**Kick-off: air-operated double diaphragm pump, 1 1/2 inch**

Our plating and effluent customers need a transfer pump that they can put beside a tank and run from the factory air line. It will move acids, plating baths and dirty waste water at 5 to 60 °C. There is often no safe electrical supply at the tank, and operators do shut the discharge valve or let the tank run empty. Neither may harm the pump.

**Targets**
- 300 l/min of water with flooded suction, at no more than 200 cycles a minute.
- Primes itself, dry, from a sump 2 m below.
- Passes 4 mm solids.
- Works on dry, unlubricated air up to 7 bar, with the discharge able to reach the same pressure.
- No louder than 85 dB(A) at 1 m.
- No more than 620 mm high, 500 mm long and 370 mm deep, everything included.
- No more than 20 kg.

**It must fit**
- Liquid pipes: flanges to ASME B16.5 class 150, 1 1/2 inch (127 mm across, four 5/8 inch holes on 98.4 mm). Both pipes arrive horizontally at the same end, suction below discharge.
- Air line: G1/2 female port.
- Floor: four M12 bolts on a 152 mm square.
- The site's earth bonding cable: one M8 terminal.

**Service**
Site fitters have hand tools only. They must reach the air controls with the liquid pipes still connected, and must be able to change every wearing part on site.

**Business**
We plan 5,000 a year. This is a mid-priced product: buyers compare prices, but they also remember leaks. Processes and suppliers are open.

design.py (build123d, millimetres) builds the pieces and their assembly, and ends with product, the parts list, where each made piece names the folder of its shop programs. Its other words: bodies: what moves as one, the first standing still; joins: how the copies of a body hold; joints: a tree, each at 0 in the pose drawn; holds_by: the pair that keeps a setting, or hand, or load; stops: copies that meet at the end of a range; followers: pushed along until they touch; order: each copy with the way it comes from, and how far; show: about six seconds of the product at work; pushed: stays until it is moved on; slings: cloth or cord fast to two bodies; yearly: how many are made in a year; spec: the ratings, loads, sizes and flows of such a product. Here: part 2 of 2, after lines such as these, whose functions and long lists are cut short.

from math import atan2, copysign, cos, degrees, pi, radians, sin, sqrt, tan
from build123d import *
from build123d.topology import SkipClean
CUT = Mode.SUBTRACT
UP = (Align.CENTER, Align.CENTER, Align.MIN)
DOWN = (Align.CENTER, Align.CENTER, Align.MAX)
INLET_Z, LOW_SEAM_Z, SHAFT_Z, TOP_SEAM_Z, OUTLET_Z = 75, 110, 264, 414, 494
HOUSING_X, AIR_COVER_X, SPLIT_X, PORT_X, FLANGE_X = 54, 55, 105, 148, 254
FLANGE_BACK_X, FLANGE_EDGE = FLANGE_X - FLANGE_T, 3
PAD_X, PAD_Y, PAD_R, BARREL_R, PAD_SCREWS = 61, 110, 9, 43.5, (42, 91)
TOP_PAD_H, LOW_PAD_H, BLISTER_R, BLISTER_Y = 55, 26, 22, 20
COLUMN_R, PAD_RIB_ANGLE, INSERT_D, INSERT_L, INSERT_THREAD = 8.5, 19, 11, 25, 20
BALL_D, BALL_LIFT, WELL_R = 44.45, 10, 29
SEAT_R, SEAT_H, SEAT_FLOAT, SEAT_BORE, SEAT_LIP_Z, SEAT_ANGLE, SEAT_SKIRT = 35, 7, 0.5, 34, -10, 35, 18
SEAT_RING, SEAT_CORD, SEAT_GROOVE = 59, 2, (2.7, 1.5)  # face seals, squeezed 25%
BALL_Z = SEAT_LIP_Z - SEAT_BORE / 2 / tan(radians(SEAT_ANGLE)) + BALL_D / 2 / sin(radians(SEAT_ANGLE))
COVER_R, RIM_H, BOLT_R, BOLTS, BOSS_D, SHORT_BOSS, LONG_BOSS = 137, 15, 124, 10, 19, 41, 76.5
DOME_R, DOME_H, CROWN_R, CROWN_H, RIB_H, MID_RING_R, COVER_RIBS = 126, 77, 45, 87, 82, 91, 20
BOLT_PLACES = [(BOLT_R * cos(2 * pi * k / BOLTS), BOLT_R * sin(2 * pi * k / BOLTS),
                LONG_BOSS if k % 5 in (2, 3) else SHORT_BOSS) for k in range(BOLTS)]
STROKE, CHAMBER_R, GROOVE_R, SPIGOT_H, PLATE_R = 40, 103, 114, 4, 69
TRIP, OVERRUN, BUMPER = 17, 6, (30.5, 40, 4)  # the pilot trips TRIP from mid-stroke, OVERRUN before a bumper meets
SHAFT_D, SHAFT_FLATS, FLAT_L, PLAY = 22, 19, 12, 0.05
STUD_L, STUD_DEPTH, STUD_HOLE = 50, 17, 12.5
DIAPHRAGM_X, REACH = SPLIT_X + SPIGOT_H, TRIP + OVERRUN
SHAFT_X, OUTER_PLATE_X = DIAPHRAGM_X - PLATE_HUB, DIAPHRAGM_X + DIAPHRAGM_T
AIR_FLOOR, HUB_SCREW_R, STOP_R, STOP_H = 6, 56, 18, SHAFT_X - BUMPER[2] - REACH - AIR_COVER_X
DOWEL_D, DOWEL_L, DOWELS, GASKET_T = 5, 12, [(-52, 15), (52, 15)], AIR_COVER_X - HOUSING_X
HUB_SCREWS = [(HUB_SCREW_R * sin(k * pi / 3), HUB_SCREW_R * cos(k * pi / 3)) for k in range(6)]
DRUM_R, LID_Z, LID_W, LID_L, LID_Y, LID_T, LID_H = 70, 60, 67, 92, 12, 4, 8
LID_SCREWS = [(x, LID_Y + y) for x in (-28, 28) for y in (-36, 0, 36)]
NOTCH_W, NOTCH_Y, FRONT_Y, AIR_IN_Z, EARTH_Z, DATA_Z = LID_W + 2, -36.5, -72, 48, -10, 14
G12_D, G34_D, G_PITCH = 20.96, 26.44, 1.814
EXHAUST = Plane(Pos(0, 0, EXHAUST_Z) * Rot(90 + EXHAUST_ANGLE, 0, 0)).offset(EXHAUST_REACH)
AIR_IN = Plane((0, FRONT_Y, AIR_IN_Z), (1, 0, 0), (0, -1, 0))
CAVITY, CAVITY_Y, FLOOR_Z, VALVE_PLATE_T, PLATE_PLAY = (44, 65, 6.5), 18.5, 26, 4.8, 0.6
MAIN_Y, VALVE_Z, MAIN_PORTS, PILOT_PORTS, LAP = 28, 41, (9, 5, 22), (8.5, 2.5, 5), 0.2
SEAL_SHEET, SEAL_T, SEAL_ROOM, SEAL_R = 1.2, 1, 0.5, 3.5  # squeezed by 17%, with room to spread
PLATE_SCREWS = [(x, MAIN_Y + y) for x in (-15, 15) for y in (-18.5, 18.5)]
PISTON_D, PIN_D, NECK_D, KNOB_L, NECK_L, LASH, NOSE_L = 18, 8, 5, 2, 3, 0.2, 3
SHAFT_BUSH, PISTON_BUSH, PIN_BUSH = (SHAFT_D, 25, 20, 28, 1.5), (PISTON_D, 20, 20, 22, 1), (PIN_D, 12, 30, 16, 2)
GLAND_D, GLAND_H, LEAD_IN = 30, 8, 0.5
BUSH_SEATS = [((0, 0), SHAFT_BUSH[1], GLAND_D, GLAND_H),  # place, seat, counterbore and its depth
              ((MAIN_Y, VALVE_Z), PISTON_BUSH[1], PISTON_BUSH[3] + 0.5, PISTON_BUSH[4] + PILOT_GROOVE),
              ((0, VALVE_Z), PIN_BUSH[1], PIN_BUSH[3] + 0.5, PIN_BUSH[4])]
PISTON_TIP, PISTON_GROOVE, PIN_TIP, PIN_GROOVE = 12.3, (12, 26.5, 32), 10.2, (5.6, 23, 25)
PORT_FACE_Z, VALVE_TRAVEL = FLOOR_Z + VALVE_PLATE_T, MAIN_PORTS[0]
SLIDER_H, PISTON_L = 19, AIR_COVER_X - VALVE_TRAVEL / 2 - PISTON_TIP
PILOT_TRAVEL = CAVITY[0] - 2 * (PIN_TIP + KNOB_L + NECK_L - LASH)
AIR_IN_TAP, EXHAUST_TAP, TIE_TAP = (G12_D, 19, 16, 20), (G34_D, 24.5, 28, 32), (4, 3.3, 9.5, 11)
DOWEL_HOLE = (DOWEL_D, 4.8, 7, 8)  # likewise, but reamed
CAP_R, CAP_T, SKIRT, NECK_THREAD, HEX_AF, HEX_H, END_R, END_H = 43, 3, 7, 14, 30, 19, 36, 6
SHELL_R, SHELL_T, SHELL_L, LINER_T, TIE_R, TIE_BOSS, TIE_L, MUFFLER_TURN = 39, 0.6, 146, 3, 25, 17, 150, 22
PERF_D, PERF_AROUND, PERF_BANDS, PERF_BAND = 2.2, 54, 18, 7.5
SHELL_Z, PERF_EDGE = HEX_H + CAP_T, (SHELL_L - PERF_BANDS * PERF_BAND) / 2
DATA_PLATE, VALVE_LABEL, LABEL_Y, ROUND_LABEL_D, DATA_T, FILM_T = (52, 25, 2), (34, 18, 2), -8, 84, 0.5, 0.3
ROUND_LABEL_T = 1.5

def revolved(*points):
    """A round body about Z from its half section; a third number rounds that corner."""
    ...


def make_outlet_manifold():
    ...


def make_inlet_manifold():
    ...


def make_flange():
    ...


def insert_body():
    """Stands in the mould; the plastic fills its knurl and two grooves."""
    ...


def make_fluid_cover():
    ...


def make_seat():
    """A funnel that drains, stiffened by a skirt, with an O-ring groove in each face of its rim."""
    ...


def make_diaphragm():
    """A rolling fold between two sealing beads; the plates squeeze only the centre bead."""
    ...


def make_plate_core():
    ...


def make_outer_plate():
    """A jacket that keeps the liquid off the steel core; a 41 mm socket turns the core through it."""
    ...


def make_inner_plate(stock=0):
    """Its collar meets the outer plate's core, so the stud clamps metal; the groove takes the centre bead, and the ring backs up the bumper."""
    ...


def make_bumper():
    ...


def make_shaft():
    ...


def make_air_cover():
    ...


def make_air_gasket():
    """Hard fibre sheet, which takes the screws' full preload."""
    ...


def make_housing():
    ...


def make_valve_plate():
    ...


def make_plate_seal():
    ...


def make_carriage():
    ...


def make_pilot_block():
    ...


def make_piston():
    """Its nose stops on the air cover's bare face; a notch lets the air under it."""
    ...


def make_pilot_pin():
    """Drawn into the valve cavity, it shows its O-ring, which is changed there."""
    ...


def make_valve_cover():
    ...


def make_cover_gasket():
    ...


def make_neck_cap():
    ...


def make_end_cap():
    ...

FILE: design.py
def make_shell():
    bore, step = 2 * (SHELL_R - SHELL_T), 360 / PERF_AROUND
    with BuildPart() as band:  # two staggered rows of holes, which leave the seam plain
        add(sleeve(bore, 2 * SHELL_R, PERF_BAND))
        for row in (0, 1):
            with Locations((0, 0, PERF_BAND * (0.25 + row / 2))):
                with PolarLocations(SHELL_R, PERF_AROUND - 2, (1.75 - row / 2) * step, 360 - 2 * step):
                    Cylinder(PERF_D / 2, 3 * SHELL_T, rotation=(0, 90, 0), mode=CUT)
    with BuildPart() as shell, SkipClean():
        add([Pos(0, 0, PERF_EDGE + k * PERF_BAND) * band.part for k in range(PERF_BANDS)]
            + [Pos(0, 0, z) * sleeve(bore, 2 * SHELL_R, PERF_EDGE) for z in (0, SHELL_L - PERF_EDGE)])
    return shell.part


def make_liner():
    return sleeve(2 * (SHELL_R - SHELL_T - LINER_T), 2 * (SHELL_R - SHELL_T), SHELL_L)


def plaque(size, thickness):
    with BuildPart() as plate:
        with BuildSketch():
            RectangleRounded(*size)
        extrude(amount=thickness)
    return plate.part


def make_data_plate():
    return plaque(DATA_PLATE, DATA_T)


def make_valve_label():
    return plaque(VALVE_LABEL, FILM_T)


def make_round_label():
    with BuildPart() as label:
        Cylinder(ROUND_LABEL_D / 2, ROUND_LABEL_T, align=UP)
    return label.part


# ---------------------------------------------------------------- Bought parts

def sleeve(bore, outside, length):
    return revolved((bore / 2, 0), (outside / 2, 0), (outside / 2, length), (bore / 2, length))


def hexagon(flats, height):
    with BuildPart() as prism:
        with BuildSketch():
            RegularPolygon(flats / 2, 6, major_radius=False)
        extrude(amount=height)
        add(revolved((0, 0), (flats, 0), (flats, height - 0.3 * flats), (0.48 * flats, height), (0, height)), mode=Mode.INTERSECT)
    return prism.part


def flange_screw(d, length):
    flats, flange, head = {8: (10, 17, 8.5), 10: (13, 20.8, 9.7), 12: (15, 24.7, 11.9)}[d]  # ISO 4162
    with BuildPart() as screw:
        add(hexagon(flats, head))
        add(revolved((0, -length), (d / 2, -length), (d / 2, 0), (flange / 2, 0), (flange / 2, 0.15 * d), (0, 0.45 * d)))
    return screw.part


def round_screw(d, length, head_d, head_h, edge, key):
    with BuildPart() as screw:
        add(revolved((0, -length), (d / 2, -length), (d / 2, 0), (head_d / 2, 0), (head_d / 2, head_h, edge), (0, head_h)))
        with BuildSketch(Plane.XY.offset(head_h)):
            RegularPolygon(key / 2, 6, major_radius=False)
        extrude(amount=-0.55 * head_h, mode=CUT)
    return screw.part


def make_insert():
    with BuildPart() as insert:
        add(insert_body())
        Cylinder(4, INSERT_THREAD, align=UP, mode=CUT)
    return insert.part


def make_tie_nut():
    with BuildPart() as nut:
        add(hexagon(7, 3.2))
        Hole(2)
    return nut.part


def u_cup(bore, outside, height):
    """Heel on z = 0; the lips are drawn free, 0.3 into what they seal on."""
    a, b = bore / 2, outside / 2
    return revolved((a, 0), (b, 0), (b + 0.3, height), (b - 0.8, height), ((a + b) / 2, height / 2), (a + 0.8, height), (a - 0.3, height))


def bush(bore, outside, length, flange, thick):
    """The flange stands on z = 0; the ends are chamfered, and the body is 0.04 tight in its seat."""
    a, b, tip, edge = bore / 2, outside / 2 + 0.02, thick - length, thick / 4
    return revolved((a, tip + 1), (a + edge, tip), (b - edge, tip), (b, tip + 1), (b, 0), (flange / 2, 0), (flange / 2, thick),
                    (a + edge, thick), (a, thick - 1))


if __name__ == "__main__":
    centre = Pos(0, 0, SHAFT_Z)
    right = centre * Plane.YZ.location
    sides = [right, Rot(0, 0, 180) * right]
    ends = [lambda x, y, z, s=s, shift=0: Pos(s * x + shift, y, SHAFT_Z + z) * Rot(0, 90 * s, 0) for s in (1, -1)]
    checks = [Pos(x, 0, z) for z in (LOW_SEAM_Z, TOP_SEAM_Z) for x in (PORT_X, -PORT_X)]
    pads = [Pos(x, 0, 0) * place for x in (PORT_X, -PORT_X) for place in GridLocations(*PAD_SCREWS, 2, 2)]
    flip, muffler = Rot(180, 0, 0), centre * EXHAUST.location * Rot(0, 0, -MUFFLER_TURN)
    front, lid = centre * Pos(0, FRONT_Y, 0) * Rot(90, 0, 0), centre * Pos(0, 0, LID_Z + SEAL_T)
    ties = [muffler * Pos(x, 0, SHELL_Z + SHELL_L + CAP_T + END_H) for x in (-TIE_R, TIE_R)]
    valve, pilot = -VALVE_TRAVEL / 2, -PILOT_TRAVEL / 2  # both stand left: air drives the right diaphragm out

    flange, fluid_cover, air_cover, air_gasket = make_flange(), make_fluid_cover(), make_air_cover(), make_air_gasket()
    seat, diaphragm, outer_plate, inner_plate = make_seat(), make_diaphragm(), make_outer_plate(), make_inner_plate()
    piston, pilot_pin, plate_core, bumper = make_piston(), make_pilot_pin(), make_plate_core(), make_bumper()
    round_label, stud, dowel = make_round_label(), Cylinder(6, STUD_L, align=DOWN), Cylinder(DOWEL_D / 2, DOWEL_L, align=UP)
    ball, seat_ring, pin_ring = Sphere(BALL_D / 2), Torus((SEAT_RING + SEAT_CORD) / 2, SEAT_CORD / 2), Torus(3.5, 0.75)
    insert, ring_z = make_insert(), (SEAT_H + SEAT_CORD) / 2 - SEAT_GROOVE[1]
    shaft_bearing, piston_bearing, pin_bearing = bush(*SHAFT_BUSH), bush(*PISTON_BUSH), bush(*PIN_BUSH)
    shaft_seats, piston_seats, pin_seats = [[end(HOUSING_X - depth, *at) for end in ends] for at, _, _, depth in BUSH_SEATS]
    shaft_cup, piston_cup = u_cup(SHAFT_D, GLAND_D, 6), u_cup(PISTON_GROOVE[0], PISTON_D, 4.5)
    short_screw, long_screw = flange_screw(10, 60), flange_screw(10, 100)
    outlet_screw, inlet_screw = flange_screw(8, 70), flange_screw(8, 40)
    hub_screw, lid_screw = round_screw(8, 20, 13, 8, 0.8, 6), round_screw(5, 16, 9.5, 2.75, 2.3, 3)
    plate_screw, tie_rod, tie_nut = round_screw(4, 12, 7, 4, 0.4, 3), Cylinder(2, TIE_L, align=DOWN), make_tie_nut()

    assembly = Compound(children=[
        centre * make_housing(),  # Centre housing-1
        Pos(0, 0, INLET_Z) * make_inlet_manifold(),  # Inlet manifold-1
        Pos(0, 0, OUTLET_Z) * make_outlet_manifold(),  # Outlet manifold-1
        *[Pos(FLANGE_BACK_X, 0, z) * Rot(0, 90, 0) * flange for z in (INLET_Z, OUTLET_Z)],  # Flange
        *[side * Pos(0, 0, SPLIT_X) * fluid_cover for side in sides],  # Fluid cover
        *[side * Pos(0, 0, AIR_COVER_X) * air_cover for side in sides],  # Air cover
        *[right * Pos(0, 0, x) * air_gasket for x in (HOUSING_X, -AIR_COVER_X)],  # Air cover gasket
        *[end(HOUSING_X - DOWEL_HOLE[2], *at) * dowel for end in ends for at in DOWELS],  # Dowel
        *[place * seat for place in checks],  # Seat
        *[place * Pos(0, 0, BALL_Z) * ball for place in checks],  # Ball
        *[place * Pos(0, 0, z) * seat_ring for place in checks for z in (-ring_z, ring_z)],  # Seat O-ring
        right * make_shaft(),  # Shaft-1
        *[side * Pos(0, 0, SHAFT_X) * inner_plate for side in sides],  # Inner plate
        *[side * Pos(0, 0, DIAPHRAGM_X) * diaphragm for side in sides],  # Diaphragm
        *[side * Pos(0, 0, OUTER_PLATE_X) * outer_plate for side in sides],  # Outer plate
        *[side * Pos(0, 0, OUTER_PLATE_X) * plate_core for side in sides],  # Plate core
        *[side * Pos(0, 0, OUTER_PLATE_X + STUD_DEPTH) * stud for side in sides],  # Plate stud
        *[side * Pos(0, 0, SHAFT_X - BUMPER[2]) * bumper for side in sides],  # Bumper
        *[place * shaft_bearing for place in shaft_seats],  # Shaft bearing
        *[place * Pos(0, 0, SHAFT_BUSH[4]) * shaft_cup for place in shaft_seats],  # Shaft U-cup
        *[place * piston_bearing for place in piston_seats],  # Piston bearing
        *[place * pin_bearing for place in pin_seats],  # Pin bearing
        *[end(PISTON_TIP, MAIN_Y, VALVE_Z, shift=valve) * piston for end in ends],  # Piston
        *[end(PISTON_TIP + PISTON_GROOVE[2], MAIN_Y, VALVE_Z, shift=valve) * flip * piston_cup for end in ends],  # Piston U-cup
        *[end(PIN_TIP, 0, VALVE_Z, shift=pilot) * pilot_pin for end in ends],  # Pilot pin
        *[end(PIN_TIP + PIN_GROOVE[1] + 1, 0, VALVE_Z, shift=pilot) * pin_ring for end in ends],  # Pin O-ring
        centre * Pos(0, 0, FLOOR_Z - SEAL_T) * make_plate_seal(),  # Valve plate seal-1
        centre * Pos(0, 0, FLOOR_Z) * make_valve_plate(),  # Valve plate-1
        centre * Pos(valve, MAIN_Y, PORT_FACE_Z) * make_carriage(),  # Valve carriage-1
        centre * Pos(pilot, 0, PORT_FACE_Z) * make_pilot_block(),  # Pilot block-1
        centre * Pos(0, 0, LID_Z) * make_cover_gasket(),  # Valve cover gasket-1
        lid * make_valve_cover(),  # Valve cover-1
        muffler * make_neck_cap(),  # Muffler neck cap-1
        muffler * Pos(0, 0, SHELL_Z) * Rot(0, 0, -90) * make_shell(),  # Muffler shell-1
        muffler * Pos(0, 0, SHELL_Z) * make_liner(),  # Muffler liner-1
        muffler * Pos(0, 0, SHELL_Z + SHELL_L) * make_end_cap(),  # Muffler end cap-1
        front * Pos(0, DATA_Z, 0) * make_data_plate(),  # Data plate-1
        lid * Pos(0, LABEL_Y, LID_H) * make_valve_label(),  # Valve label-1
        *[side * Pos(0, 0, SPLIT_X + CROWN_H - ROUND_LABEL_T) * round_label for side in sides],  # Round label
        *[side * Pos(x, y, SPLIT_X + h) * short_screw for side in sides for x, y, h in BOLT_PLACES if h == SHORT_BOSS],  # Short cover screw
        *[side * Pos(x, y, SPLIT_X + h) * long_screw for side in sides for x, y, h in BOLT_PLACES if h == LONG_BOSS],  # Long cover screw
        *[place * face * insert for face in (Pos(0, 0, LOW_SEAM_Z), Pos(0, 0, TOP_SEAM_Z) * flip) for place in pads],  # Insert
        *[place * Pos(0, 0, LOW_SEAM_Z - LOW_PAD_H) * flip * inlet_screw for place in pads],  # Inlet screw
        *[place * Pos(0, 0, TOP_SEAM_Z + TOP_PAD_H) * outlet_screw for place in pads],  # Outlet screw
        *[side * Pos(x, y, AIR_COVER_X + AIR_FLOOR) * hub_screw for side in sides for x, y in HUB_SCREWS],  # Air cover screw
        *[lid * Pos(x, y, LID_T) * lid_screw for x, y in LID_SCREWS],  # Valve cover screw
        *[centre * Pos(x, y, PORT_FACE_Z) * plate_screw for x, y in PLATE_SCREWS],  # Valve plate screw
        *[place * Pos(0, 0, 4) * tie_rod for place in ties],  # Tie rod
        *[place * tie_nut for place in ties],  # Tie nut
        front * Pos(0, EARTH_Z, 0) * sleeve(8.4, 20, 2),  # Earth washer-1
        front * Pos(0, EARTH_Z, 2) * flange_screw(8, 16),  # Earth screw-1
    ])


def run(name, first, last):
    return [f"{name}-{n}" for n in range(first, last + 1)]


def put(names, way, travel):
    return {"put": [names] if isinstance(names, str) else names, "from": list(way), "travel": travel}


def bought_screw(d, length, pitch, finish="blackened steel"):
    return {"bought": f"hexagon flange screw ISO 4162 M{d}x{length}, stainless", "material": "stainless steel 304", "finish": finish,
            "threads": [{"male": True, "d": d, "pitch": pitch, "from": [0, 0, 0], "to": [0, 0, -length]}]}  # no plain shank


def bought(name, material, finish):
    return {"bought": name, "material": material, "finish": finish}


def stroke(way):
    """The main valve shifts and two balls lift; the shaft crosses, and at the end it throws the pilot."""
    lifts = (0, BALL_LIFT, BALL_LIFT, 0) if way > 0 else (BALL_LIFT, 0, 0, BALL_LIFT)
    return [{"move": {"valve": 0 if way > 0 else VALVE_TRAVEL, **dict(zip(BALLS, lifts))}, "seconds": 0.3},
            {"move": {"stroke": way * (TRIP - PILOT_TRAVEL / 2)}, "seconds": 1.2, "steady": True},
            {"move": {"stroke": way * STROKE / 2}, "seconds": 1.5, "steady": True}]


NATURAL, CARBON, EPOXY = "#e4e2d2 plastic", "#24262a plastic", "#101318 paint"  # CARBON marks conductive grades
MADE = {
    ("PP-GF30", CARBON): ["Inlet manifold", "Outlet manifold", "Flange", "Fluid cover"],
    ("PP", NATURAL): ["Seat", "Outer plate"],
    ("TPE", "#d8c9a3 plastic"): ["Diaphragm"],
    ("aluminium A356", EPOXY): ["Centre housing"],
    ("aluminium A380", EPOXY): ["Air cover", "Valve cover"],
    ("aluminium A380", "aluminium"): ["Inner plate", "Muffler neck cap", "Muffler end cap"],
    ("stainless steel 303", "stainless steel"): ["Shaft", "Pilot pin"],
    ("steel C45", "zinc steel"): ["Plate core"],
    ("stainless steel 420", "stainless steel"): ["Valve plate"],
    ("acetal (POM)", "white plastic"): ["Valve carriage", "Pilot block", "Piston"],
    ("aramid paper", "#dcdcd4 plastic"): ["Air cover gasket"],  # the rubber-bonded gasket grade
    ("rubber PU", "#c98a2b plastic"): ["Bumper"],
    ("rubber NBR", "black rubber"): ["Valve plate seal", "Valve cover gasket"],
    ("steel DC01", "brass"): ["Muffler shell"],
    ("felt", "#2b2118 plastic"): ["Muffler liner"],
    ("aluminium 1050-H14", "aluminium"): ["Data plate"],
    ("PP", CARBON): ["Round label"],
    ("PET", "#d5d9dc plastic"): ["Valve label"],
}
ABOVE, BELOW, FRONT, OUTFLOW = (0, 0, 1), (0, 0, -1), (0, -1, 0), tuple(EXHAUST.z_dir)
SIDES = ((1, (1, 0, 0)), (2, (-1, 0, 0)))
BALLS = {"right inlet ball": (PORT_X, LOW_SEAM_Z, "Fluid cover-1"), "left inlet ball": (-PORT_X, LOW_SEAM_Z, "Fluid cover-2"),
         "right outlet ball": (PORT_X, TOP_SEAM_Z, "Outlet manifold-1"), "left outlet ball": (-PORT_X, TOP_SEAM_Z, "Outlet manifold-1")}
RATED_BAR = 8.4

product = {
    "name": "Air-operated double diaphragm pump",
    "yearly": 5000,
    "pieces": {
        **{name: {"folder": name.lower().replace(" ", "_"), "material": material, "finish": finish}
           for (material, finish), names in MADE.items() for name in names},
        "Ball": bought("PTFE valve ball 1 3/4 inch", "PTFE", "white plastic"),
        "Seat O-ring": bought(f"ORING {SEAT_RING}x{SEAT_CORD}", "rubber FKM", "black rubber"),
        "Pin O-ring": bought("ORING 5.5x1.5", "rubber NBR", "black rubber"),
        "Shaft U-cup": bought("U-cup rod seal 22 x 30 x 6", "rubber NBR", "black rubber"),
        "Piston U-cup": bought("U-cup piston seal 12 x 18 x 4.5", "rubber NBR", "black rubber"),
        "Shaft bearing": bought("flanged bronze bush ISO 4379 22 x 25 x 20", "phosphor bronze", "bronze"),
        "Piston bearing": bought("flanged bronze bush ISO 4379 18 x 20 x 20", "phosphor bronze", "bronze"),
        "Pin bearing": bought("flanged bronze bush 8 x 12 x 30", "phosphor bronze", "bronze"),
        "Dowel": bought(f"ISO2338 {DOWEL_D}x{DOWEL_L}", "stainless steel 304", "stainless steel"),
        # Torques in Nm: outer plates 60, air cover screws 20, fluid cover screws 11, manifold screws 4, valve cover and plate screws 2.5,
        # pipe bolts 14 to 20; studs, tie rods and the air motor's screws take thread locker; the plate studs are of class 70
        "Plate stud": bought(f"ROD M12x{STUD_L}", "stainless steel 304", "stainless steel"),
        "Short cover screw": bought_screw(10, 60, 1.5),
        "Long cover screw": bought_screw(10, 100, 1.5),
        "Inlet screw": bought_screw(8, 40, 1.25),
        "Outlet screw": bought_screw(8, 70, 1.25),
        "Insert": {**bought(f"knurled blind insert M8, {INSERT_D} x {INSERT_L}, for moulding in", "stainless steel 303", "stainless steel"),
                   "threads": [{"male": False, "d": 8, "pitch": 1.25, "from": [0, 0, 0], "to": [0, 0, INSERT_THREAD]}]},
        "Air cover screw": bought("ISO4762 M8x20", "stainless steel 304", "stainless steel"),
        "Valve cover screw": {"bought": "ISO7380 M5x16", "finish": "blackened steel"},
        "Valve plate screw": bought("ISO4762 M4x12", "stainless steel 304", "stainless steel"),
        "Tie rod": {"bought": f"ROD M4x{TIE_L}", "finish": "brass"},
        "Tie nut": {"bought": "ISO4032 M4", "finish": "brass"},
        "Earth washer": bought("washer 8.4 x 20 x 2", "mild steel S235", "zinc steel"),
        "Earth screw": bought_screw(8, 16, 1.25, "stainless steel"),
    },
    "bodies": {  # pins and pistons hang in their sliders' forks with 0.4 of lash
        "frame": [],
        "shaft": ["Shaft-1", *run("Inner plate", 1, 2), *run("Outer plate", 1, 2), *run("Plate core", 1, 2),
                  *run("Plate stud", 1, 2), *run("Bumper", 1, 2)],
        "pilot": ["Pilot block-1", *run("Pilot pin", 1, 2), *run("Pin O-ring", 1, 2)],
        "valve": ["Valve carriage-1", *run("Piston", 1, 2), *run("Piston U-cup", 1, 2)],
        **{name: [f"Ball-{n}"] for n, name in enumerate(BALLS, 1)},
    },
    "joins": [
        ["Flange-1", "Inlet manifold-1", "weld"], ["Flange-2", "Outlet manifold-1", "weld"],  # spin welded, and stopped on the holes' angle
        *[[f"Outer plate-{n}", f"Plate core-{n}", "overmould"] for n in (1, 2)],
        *[[f"Insert-{n + 1}", f"Fluid cover-{n // 4 % 2 + 1}", "overmould"] for n in range(16)],
        *[[f"Bumper-{n}", f"Inner plate-{n}", "press"] for n in (1, 2)],
        *[[f"{kind} bearing-{n}", "Centre housing-1", "press"] for kind in ("Shaft", "Piston", "Pin") for n in (1, 2)],
        *[[dowel, "Centre housing-1", "press"] for dowel in run("Dowel", 1, 4)],
        ["Data plate-1", "Centre housing-1", "glue"], ["Valve label-1", "Valve cover-1", "glue"],
        *[[f"Round label-{n}", f"Fluid cover-{n}", "weld"] for n in (1, 2)],  # ultrasonically, onto the crown's ribs
    ],
    "joints": [
        {"name": "stroke", "type": "slide", "on": "frame", "moves": "shaft", "at": [0, 0, SHAFT_Z], "axis": [1, 0, 0],
         "range": [-REACH, REACH], "holds_by": "load"},
        {"name": "pilot", "type": "slide", "on": "frame", "moves": "pilot", "at": [0, 0, SHAFT_Z + VALVE_Z], "axis": [1, 0, 0],
         "range": [0, PILOT_TRAVEL], "holds_by": "load"},  # the air holds it toward the vented chamber
        {"name": "valve", "type": "slide", "on": "frame", "moves": "valve", "at": [0, MAIN_Y, SHAFT_Z + VALVE_Z], "axis": [1, 0, 0],
         "range": [0, VALVE_TRAVEL], "holds_by": "load"},
        *[{"name": name, "type": "slide", "on": "frame", "moves": name, "at": [x, 0, z + BALL_Z], "axis": ABOVE,
           "range": [0, BALL_LIFT], "holds_by": "load"} for name, (x, z, _) in BALLS.items()],
    ],
    "stops": [
        {"joint": "stroke", "at": -REACH, "between": ["Bumper-1", "Air cover-1"]},
        {"joint": "stroke", "at": REACH, "between": ["Bumper-2", "Air cover-2"]},
        *[{"joint": "pilot", "at": at, "between": ["Pilot block-1", "Centre housing-1"]} for at in (0, PILOT_TRAVEL)],
        {"joint": "valve", "at": 0, "between": ["Piston-2", "Air cover-2"]},
        {"joint": "valve", "at": VALVE_TRAVEL, "between": ["Piston-1", "Air cover-1"]},
        *[{"joint": name, "at": at, "between": [f"Ball-{n}", other]}
          for n, (name, (_, _, cage)) in enumerate(BALLS.items(), 1) for at, other in ((0, f"Seat-{n}"), (BALL_LIFT, cage))],
    ],
    "followers": [{"joint": "pilot", "between": [f"Pilot pin-{n}", f"Inner plate-{n}"], "pushed": True} for n in (2, 1)],
    "slings": [[f"Diaphragm-{n}", "frame", "shaft"] for n in (1, 2)],
    "order": [
        {"put": ["Centre housing-1"]},
        *[step for n, way in SIDES for step in (
            put([f"Shaft bearing-{n}", f"Piston bearing-{n}", f"Pin bearing-{n}"], way, 40),
            put(f"Shaft U-cup-{n}", way, 20), put(run("Dowel", 2 * n - 1, 2 * n), way, 20))],
        put("Valve plate seal-1", ABOVE, 50), put("Valve plate-1", ABOVE, 50), put(run("Valve plate screw", 1, 4), ABOVE, 60),
        *[{"group": f"{part} {n}", "steps": [{"put": [f"{part}-{n}"]}, put(f"{seal}-{n}", way, 60)]}
          for n, way in SIDES for part, seal in (("Piston", "Piston U-cup"), ("Pilot pin", "Pin O-ring"))],
        # The pistons are laid into the valve cavity and pushed outward, so the lips of their cups trail
        {"put": ["@Piston 2"], "path": [[PISTON_TIP + (PISTON_L + VALVE_TRAVEL) / 2, 0, 0], [0, 0, 50]]},
        {"put": ["@Piston 1"], "path": [[0.3 - 2 * PISTON_TIP, 0, 0], [0, 0, 50]]},
        *[put(f"@Pilot pin {n}", way, 60) for n, way in SIDES],
        put(["Valve carriage-1", "Pilot block-1"], ABOVE, 50),
        put("Valve cover gasket-1", ABOVE, 20), put("Valve cover-1", ABOVE, 30), put(run("Valve cover screw", 1, 6), ABOVE, 30),
        *[step for n, way in SIDES for step in (
            put(f"Air cover gasket-{n}", way, 45), put(f"Air cover-{n}", way, 45),
            put(run("Air cover screw", 6 * n - 5, 6 * n), way, 75))],
        put("Shaft-1", (1, 0, 0), 215),
        *[step for n, way in SIDES for step in (
            {"group": f"stop {n}", "steps": [{"put": [f"Inner plate-{n}"]}, put(f"Bumper-{n}", -Vector(way), 30)]},
            put(f"@stop {n}", way, 30), put(f"Diaphragm-{n}", way, 30),
            {"group": f"plate {n}", "steps": [{"put": [f"Plate core-{n}"]}, put(f"Outer plate-{n}", way, 40),
                                              put(f"Plate stud-{n}", -Vector(way), 30)]},
            put(f"@plate {n}", way, 60))],
        *[step for n, way in SIDES for step in (
            {"group": f"cover {n}", "steps": [{"put": [f"Fluid cover-{n}"]}, put(run("Insert", 4 * n - 3, 4 * n), BELOW, 25),
                                              put(run("Insert", 4 * n + 5, 4 * n + 8), ABOVE, 25)]},
            put(f"@cover {n}", way, 50),
            put(run("Long cover screw", 4 * n - 3, 4 * n), way, 110), put(run("Short cover screw", 6 * n - 5, 6 * n), way, 70))],
        *[{"group": f"seat {n}", "steps": [{"put": [f"Seat-{n}"]}, put(f"Seat O-ring-{2 * n - 1}", BELOW, 10),
                                           put(f"Seat O-ring-{2 * n}", ABOVE, 10)]} for n in range(1, 5)],
        put(run("Ball", 1, 2), BELOW, 45), put("@seat 1", BELOW, 25), put("@seat 2", BELOW, 25),
        {"group": "inlet", "steps": [{"put": ["Inlet manifold-1"]}, put("Flange-1", (1, 0, 0), 30)]},
        put("@inlet", BELOW, 50), put(run("Inlet screw", 1, 8), BELOW, 50),
        put("@seat 3", ABOVE, 25), put("@seat 4", ABOVE, 25), put(run("Ball", 3, 4), ABOVE, 30),
        {"group": "outlet", "steps": [{"put": ["Outlet manifold-1"]}, put("Flange-2", (1, 0, 0), 30)]},
        put("@outlet", ABOVE, 50), put(run("Outlet screw", 1, 8), ABOVE, 80),
        {"group": "muffler", "steps": [{"put": ["Muffler neck cap-1"]}, put(run("Tie rod", 1, 2), OUTFLOW, 20),
                                       put("Muffler shell-1", OUTFLOW, 170), put("Muffler liner-1", OUTFLOW, 170),
                                       put("Muffler end cap-1", OUTFLOW, 30), put(run("Tie nut", 1, 2), OUTFLOW, 10)]},
        put("@muffler", OUTFLOW, 25),
        put("Earth washer-1", FRONT, 20), put("Earth screw-1", FRONT, 25),
        put("Data plate-1", FRONT, 20), put("Valve label-1", ABOVE, 20), *[put(f"Round label-{n}", way, 20) for n, way in SIDES],
    ],
    "show": [*stroke(1), *stroke(-1)],
    "spec": {
        "size": [447, None, 558], "grams": 15900,
        "mates": [["Flange-1", "PCD 98.4"], ["Flange-2", "PCD 98.4"],
                  ["Centre housing-1", "G1/2 port", [0, FRONT_Y, SHAFT_Z + AIR_IN_Z], FRONT]],
        "loads": [{"in": name, "bar": RATED_BAR}
                  for name in ("Fluid cover-1", "Outlet manifold-1", "Air cover-1", "Centre housing-1", "Valve cover-1")],
        "flows": [{"of": "water", "bar": RATED_BAR, "in": [FLANGE_X - 5, 0, INLET_Z], "out": [FLANGE_X - 5, 0, OUTLET_Z],
                   "open": dict.fromkeys(BALLS, BALL_LIFT), "shut": dict.fromkeys(BALLS, 0), "bore": 4.8},
                  *[{"of": "air", "bar": RATED_BAR, "in": [0, FRONT_Y + 5, SHAFT_Z + AIR_IN_Z], "out": [x, 0, SHAFT_Z - 30],
                     "open": {"valve": at}, "shut": {"valve": VALVE_TRAVEL - at}} for x, at in ((75, 0), (-75, VALVE_TRAVEL))],
                  *[{"of": "air", "bar": RATED_BAR, "in": [0, FRONT_Y + 5, SHAFT_Z + AIR_IN_Z],
                     "out": [side * (HOUSING_X - 0.5), MAIN_Y + 8, SHAFT_Z + VALVE_Z],
                     "open": {"pilot": at}, "shut": {"pilot": PILOT_TRAVEL - at}} for side, at in ((1, 0), (-1, PILOT_TRAVEL))]],
    },
}
product["pieces"]["Centre housing"]["threads"] = [
    {"male": False, "d": d, "pitch": G_PITCH, "from": port.origin, "to": port.offset(-16).origin}
    for d, port in ((G12_D, AIR_IN), (G34_D, EXHAUST))]
product["pieces"]["Muffler neck cap"]["threads"] = [
    {"male": True, "d": G34_D, "pitch": G_PITCH, "from": [0, 0, -3], "to": [0, 0, -NECK_THREAD]},
    *[{"male": False, "d": 4, "pitch": 0.7, "from": [x, 0, SHELL_Z + TIE_BOSS], "to": [x, 0, SHELL_Z + TIE_BOSS - TIE_TAP[2]]}
      for x in (-TIE_R, TIE_R)]]
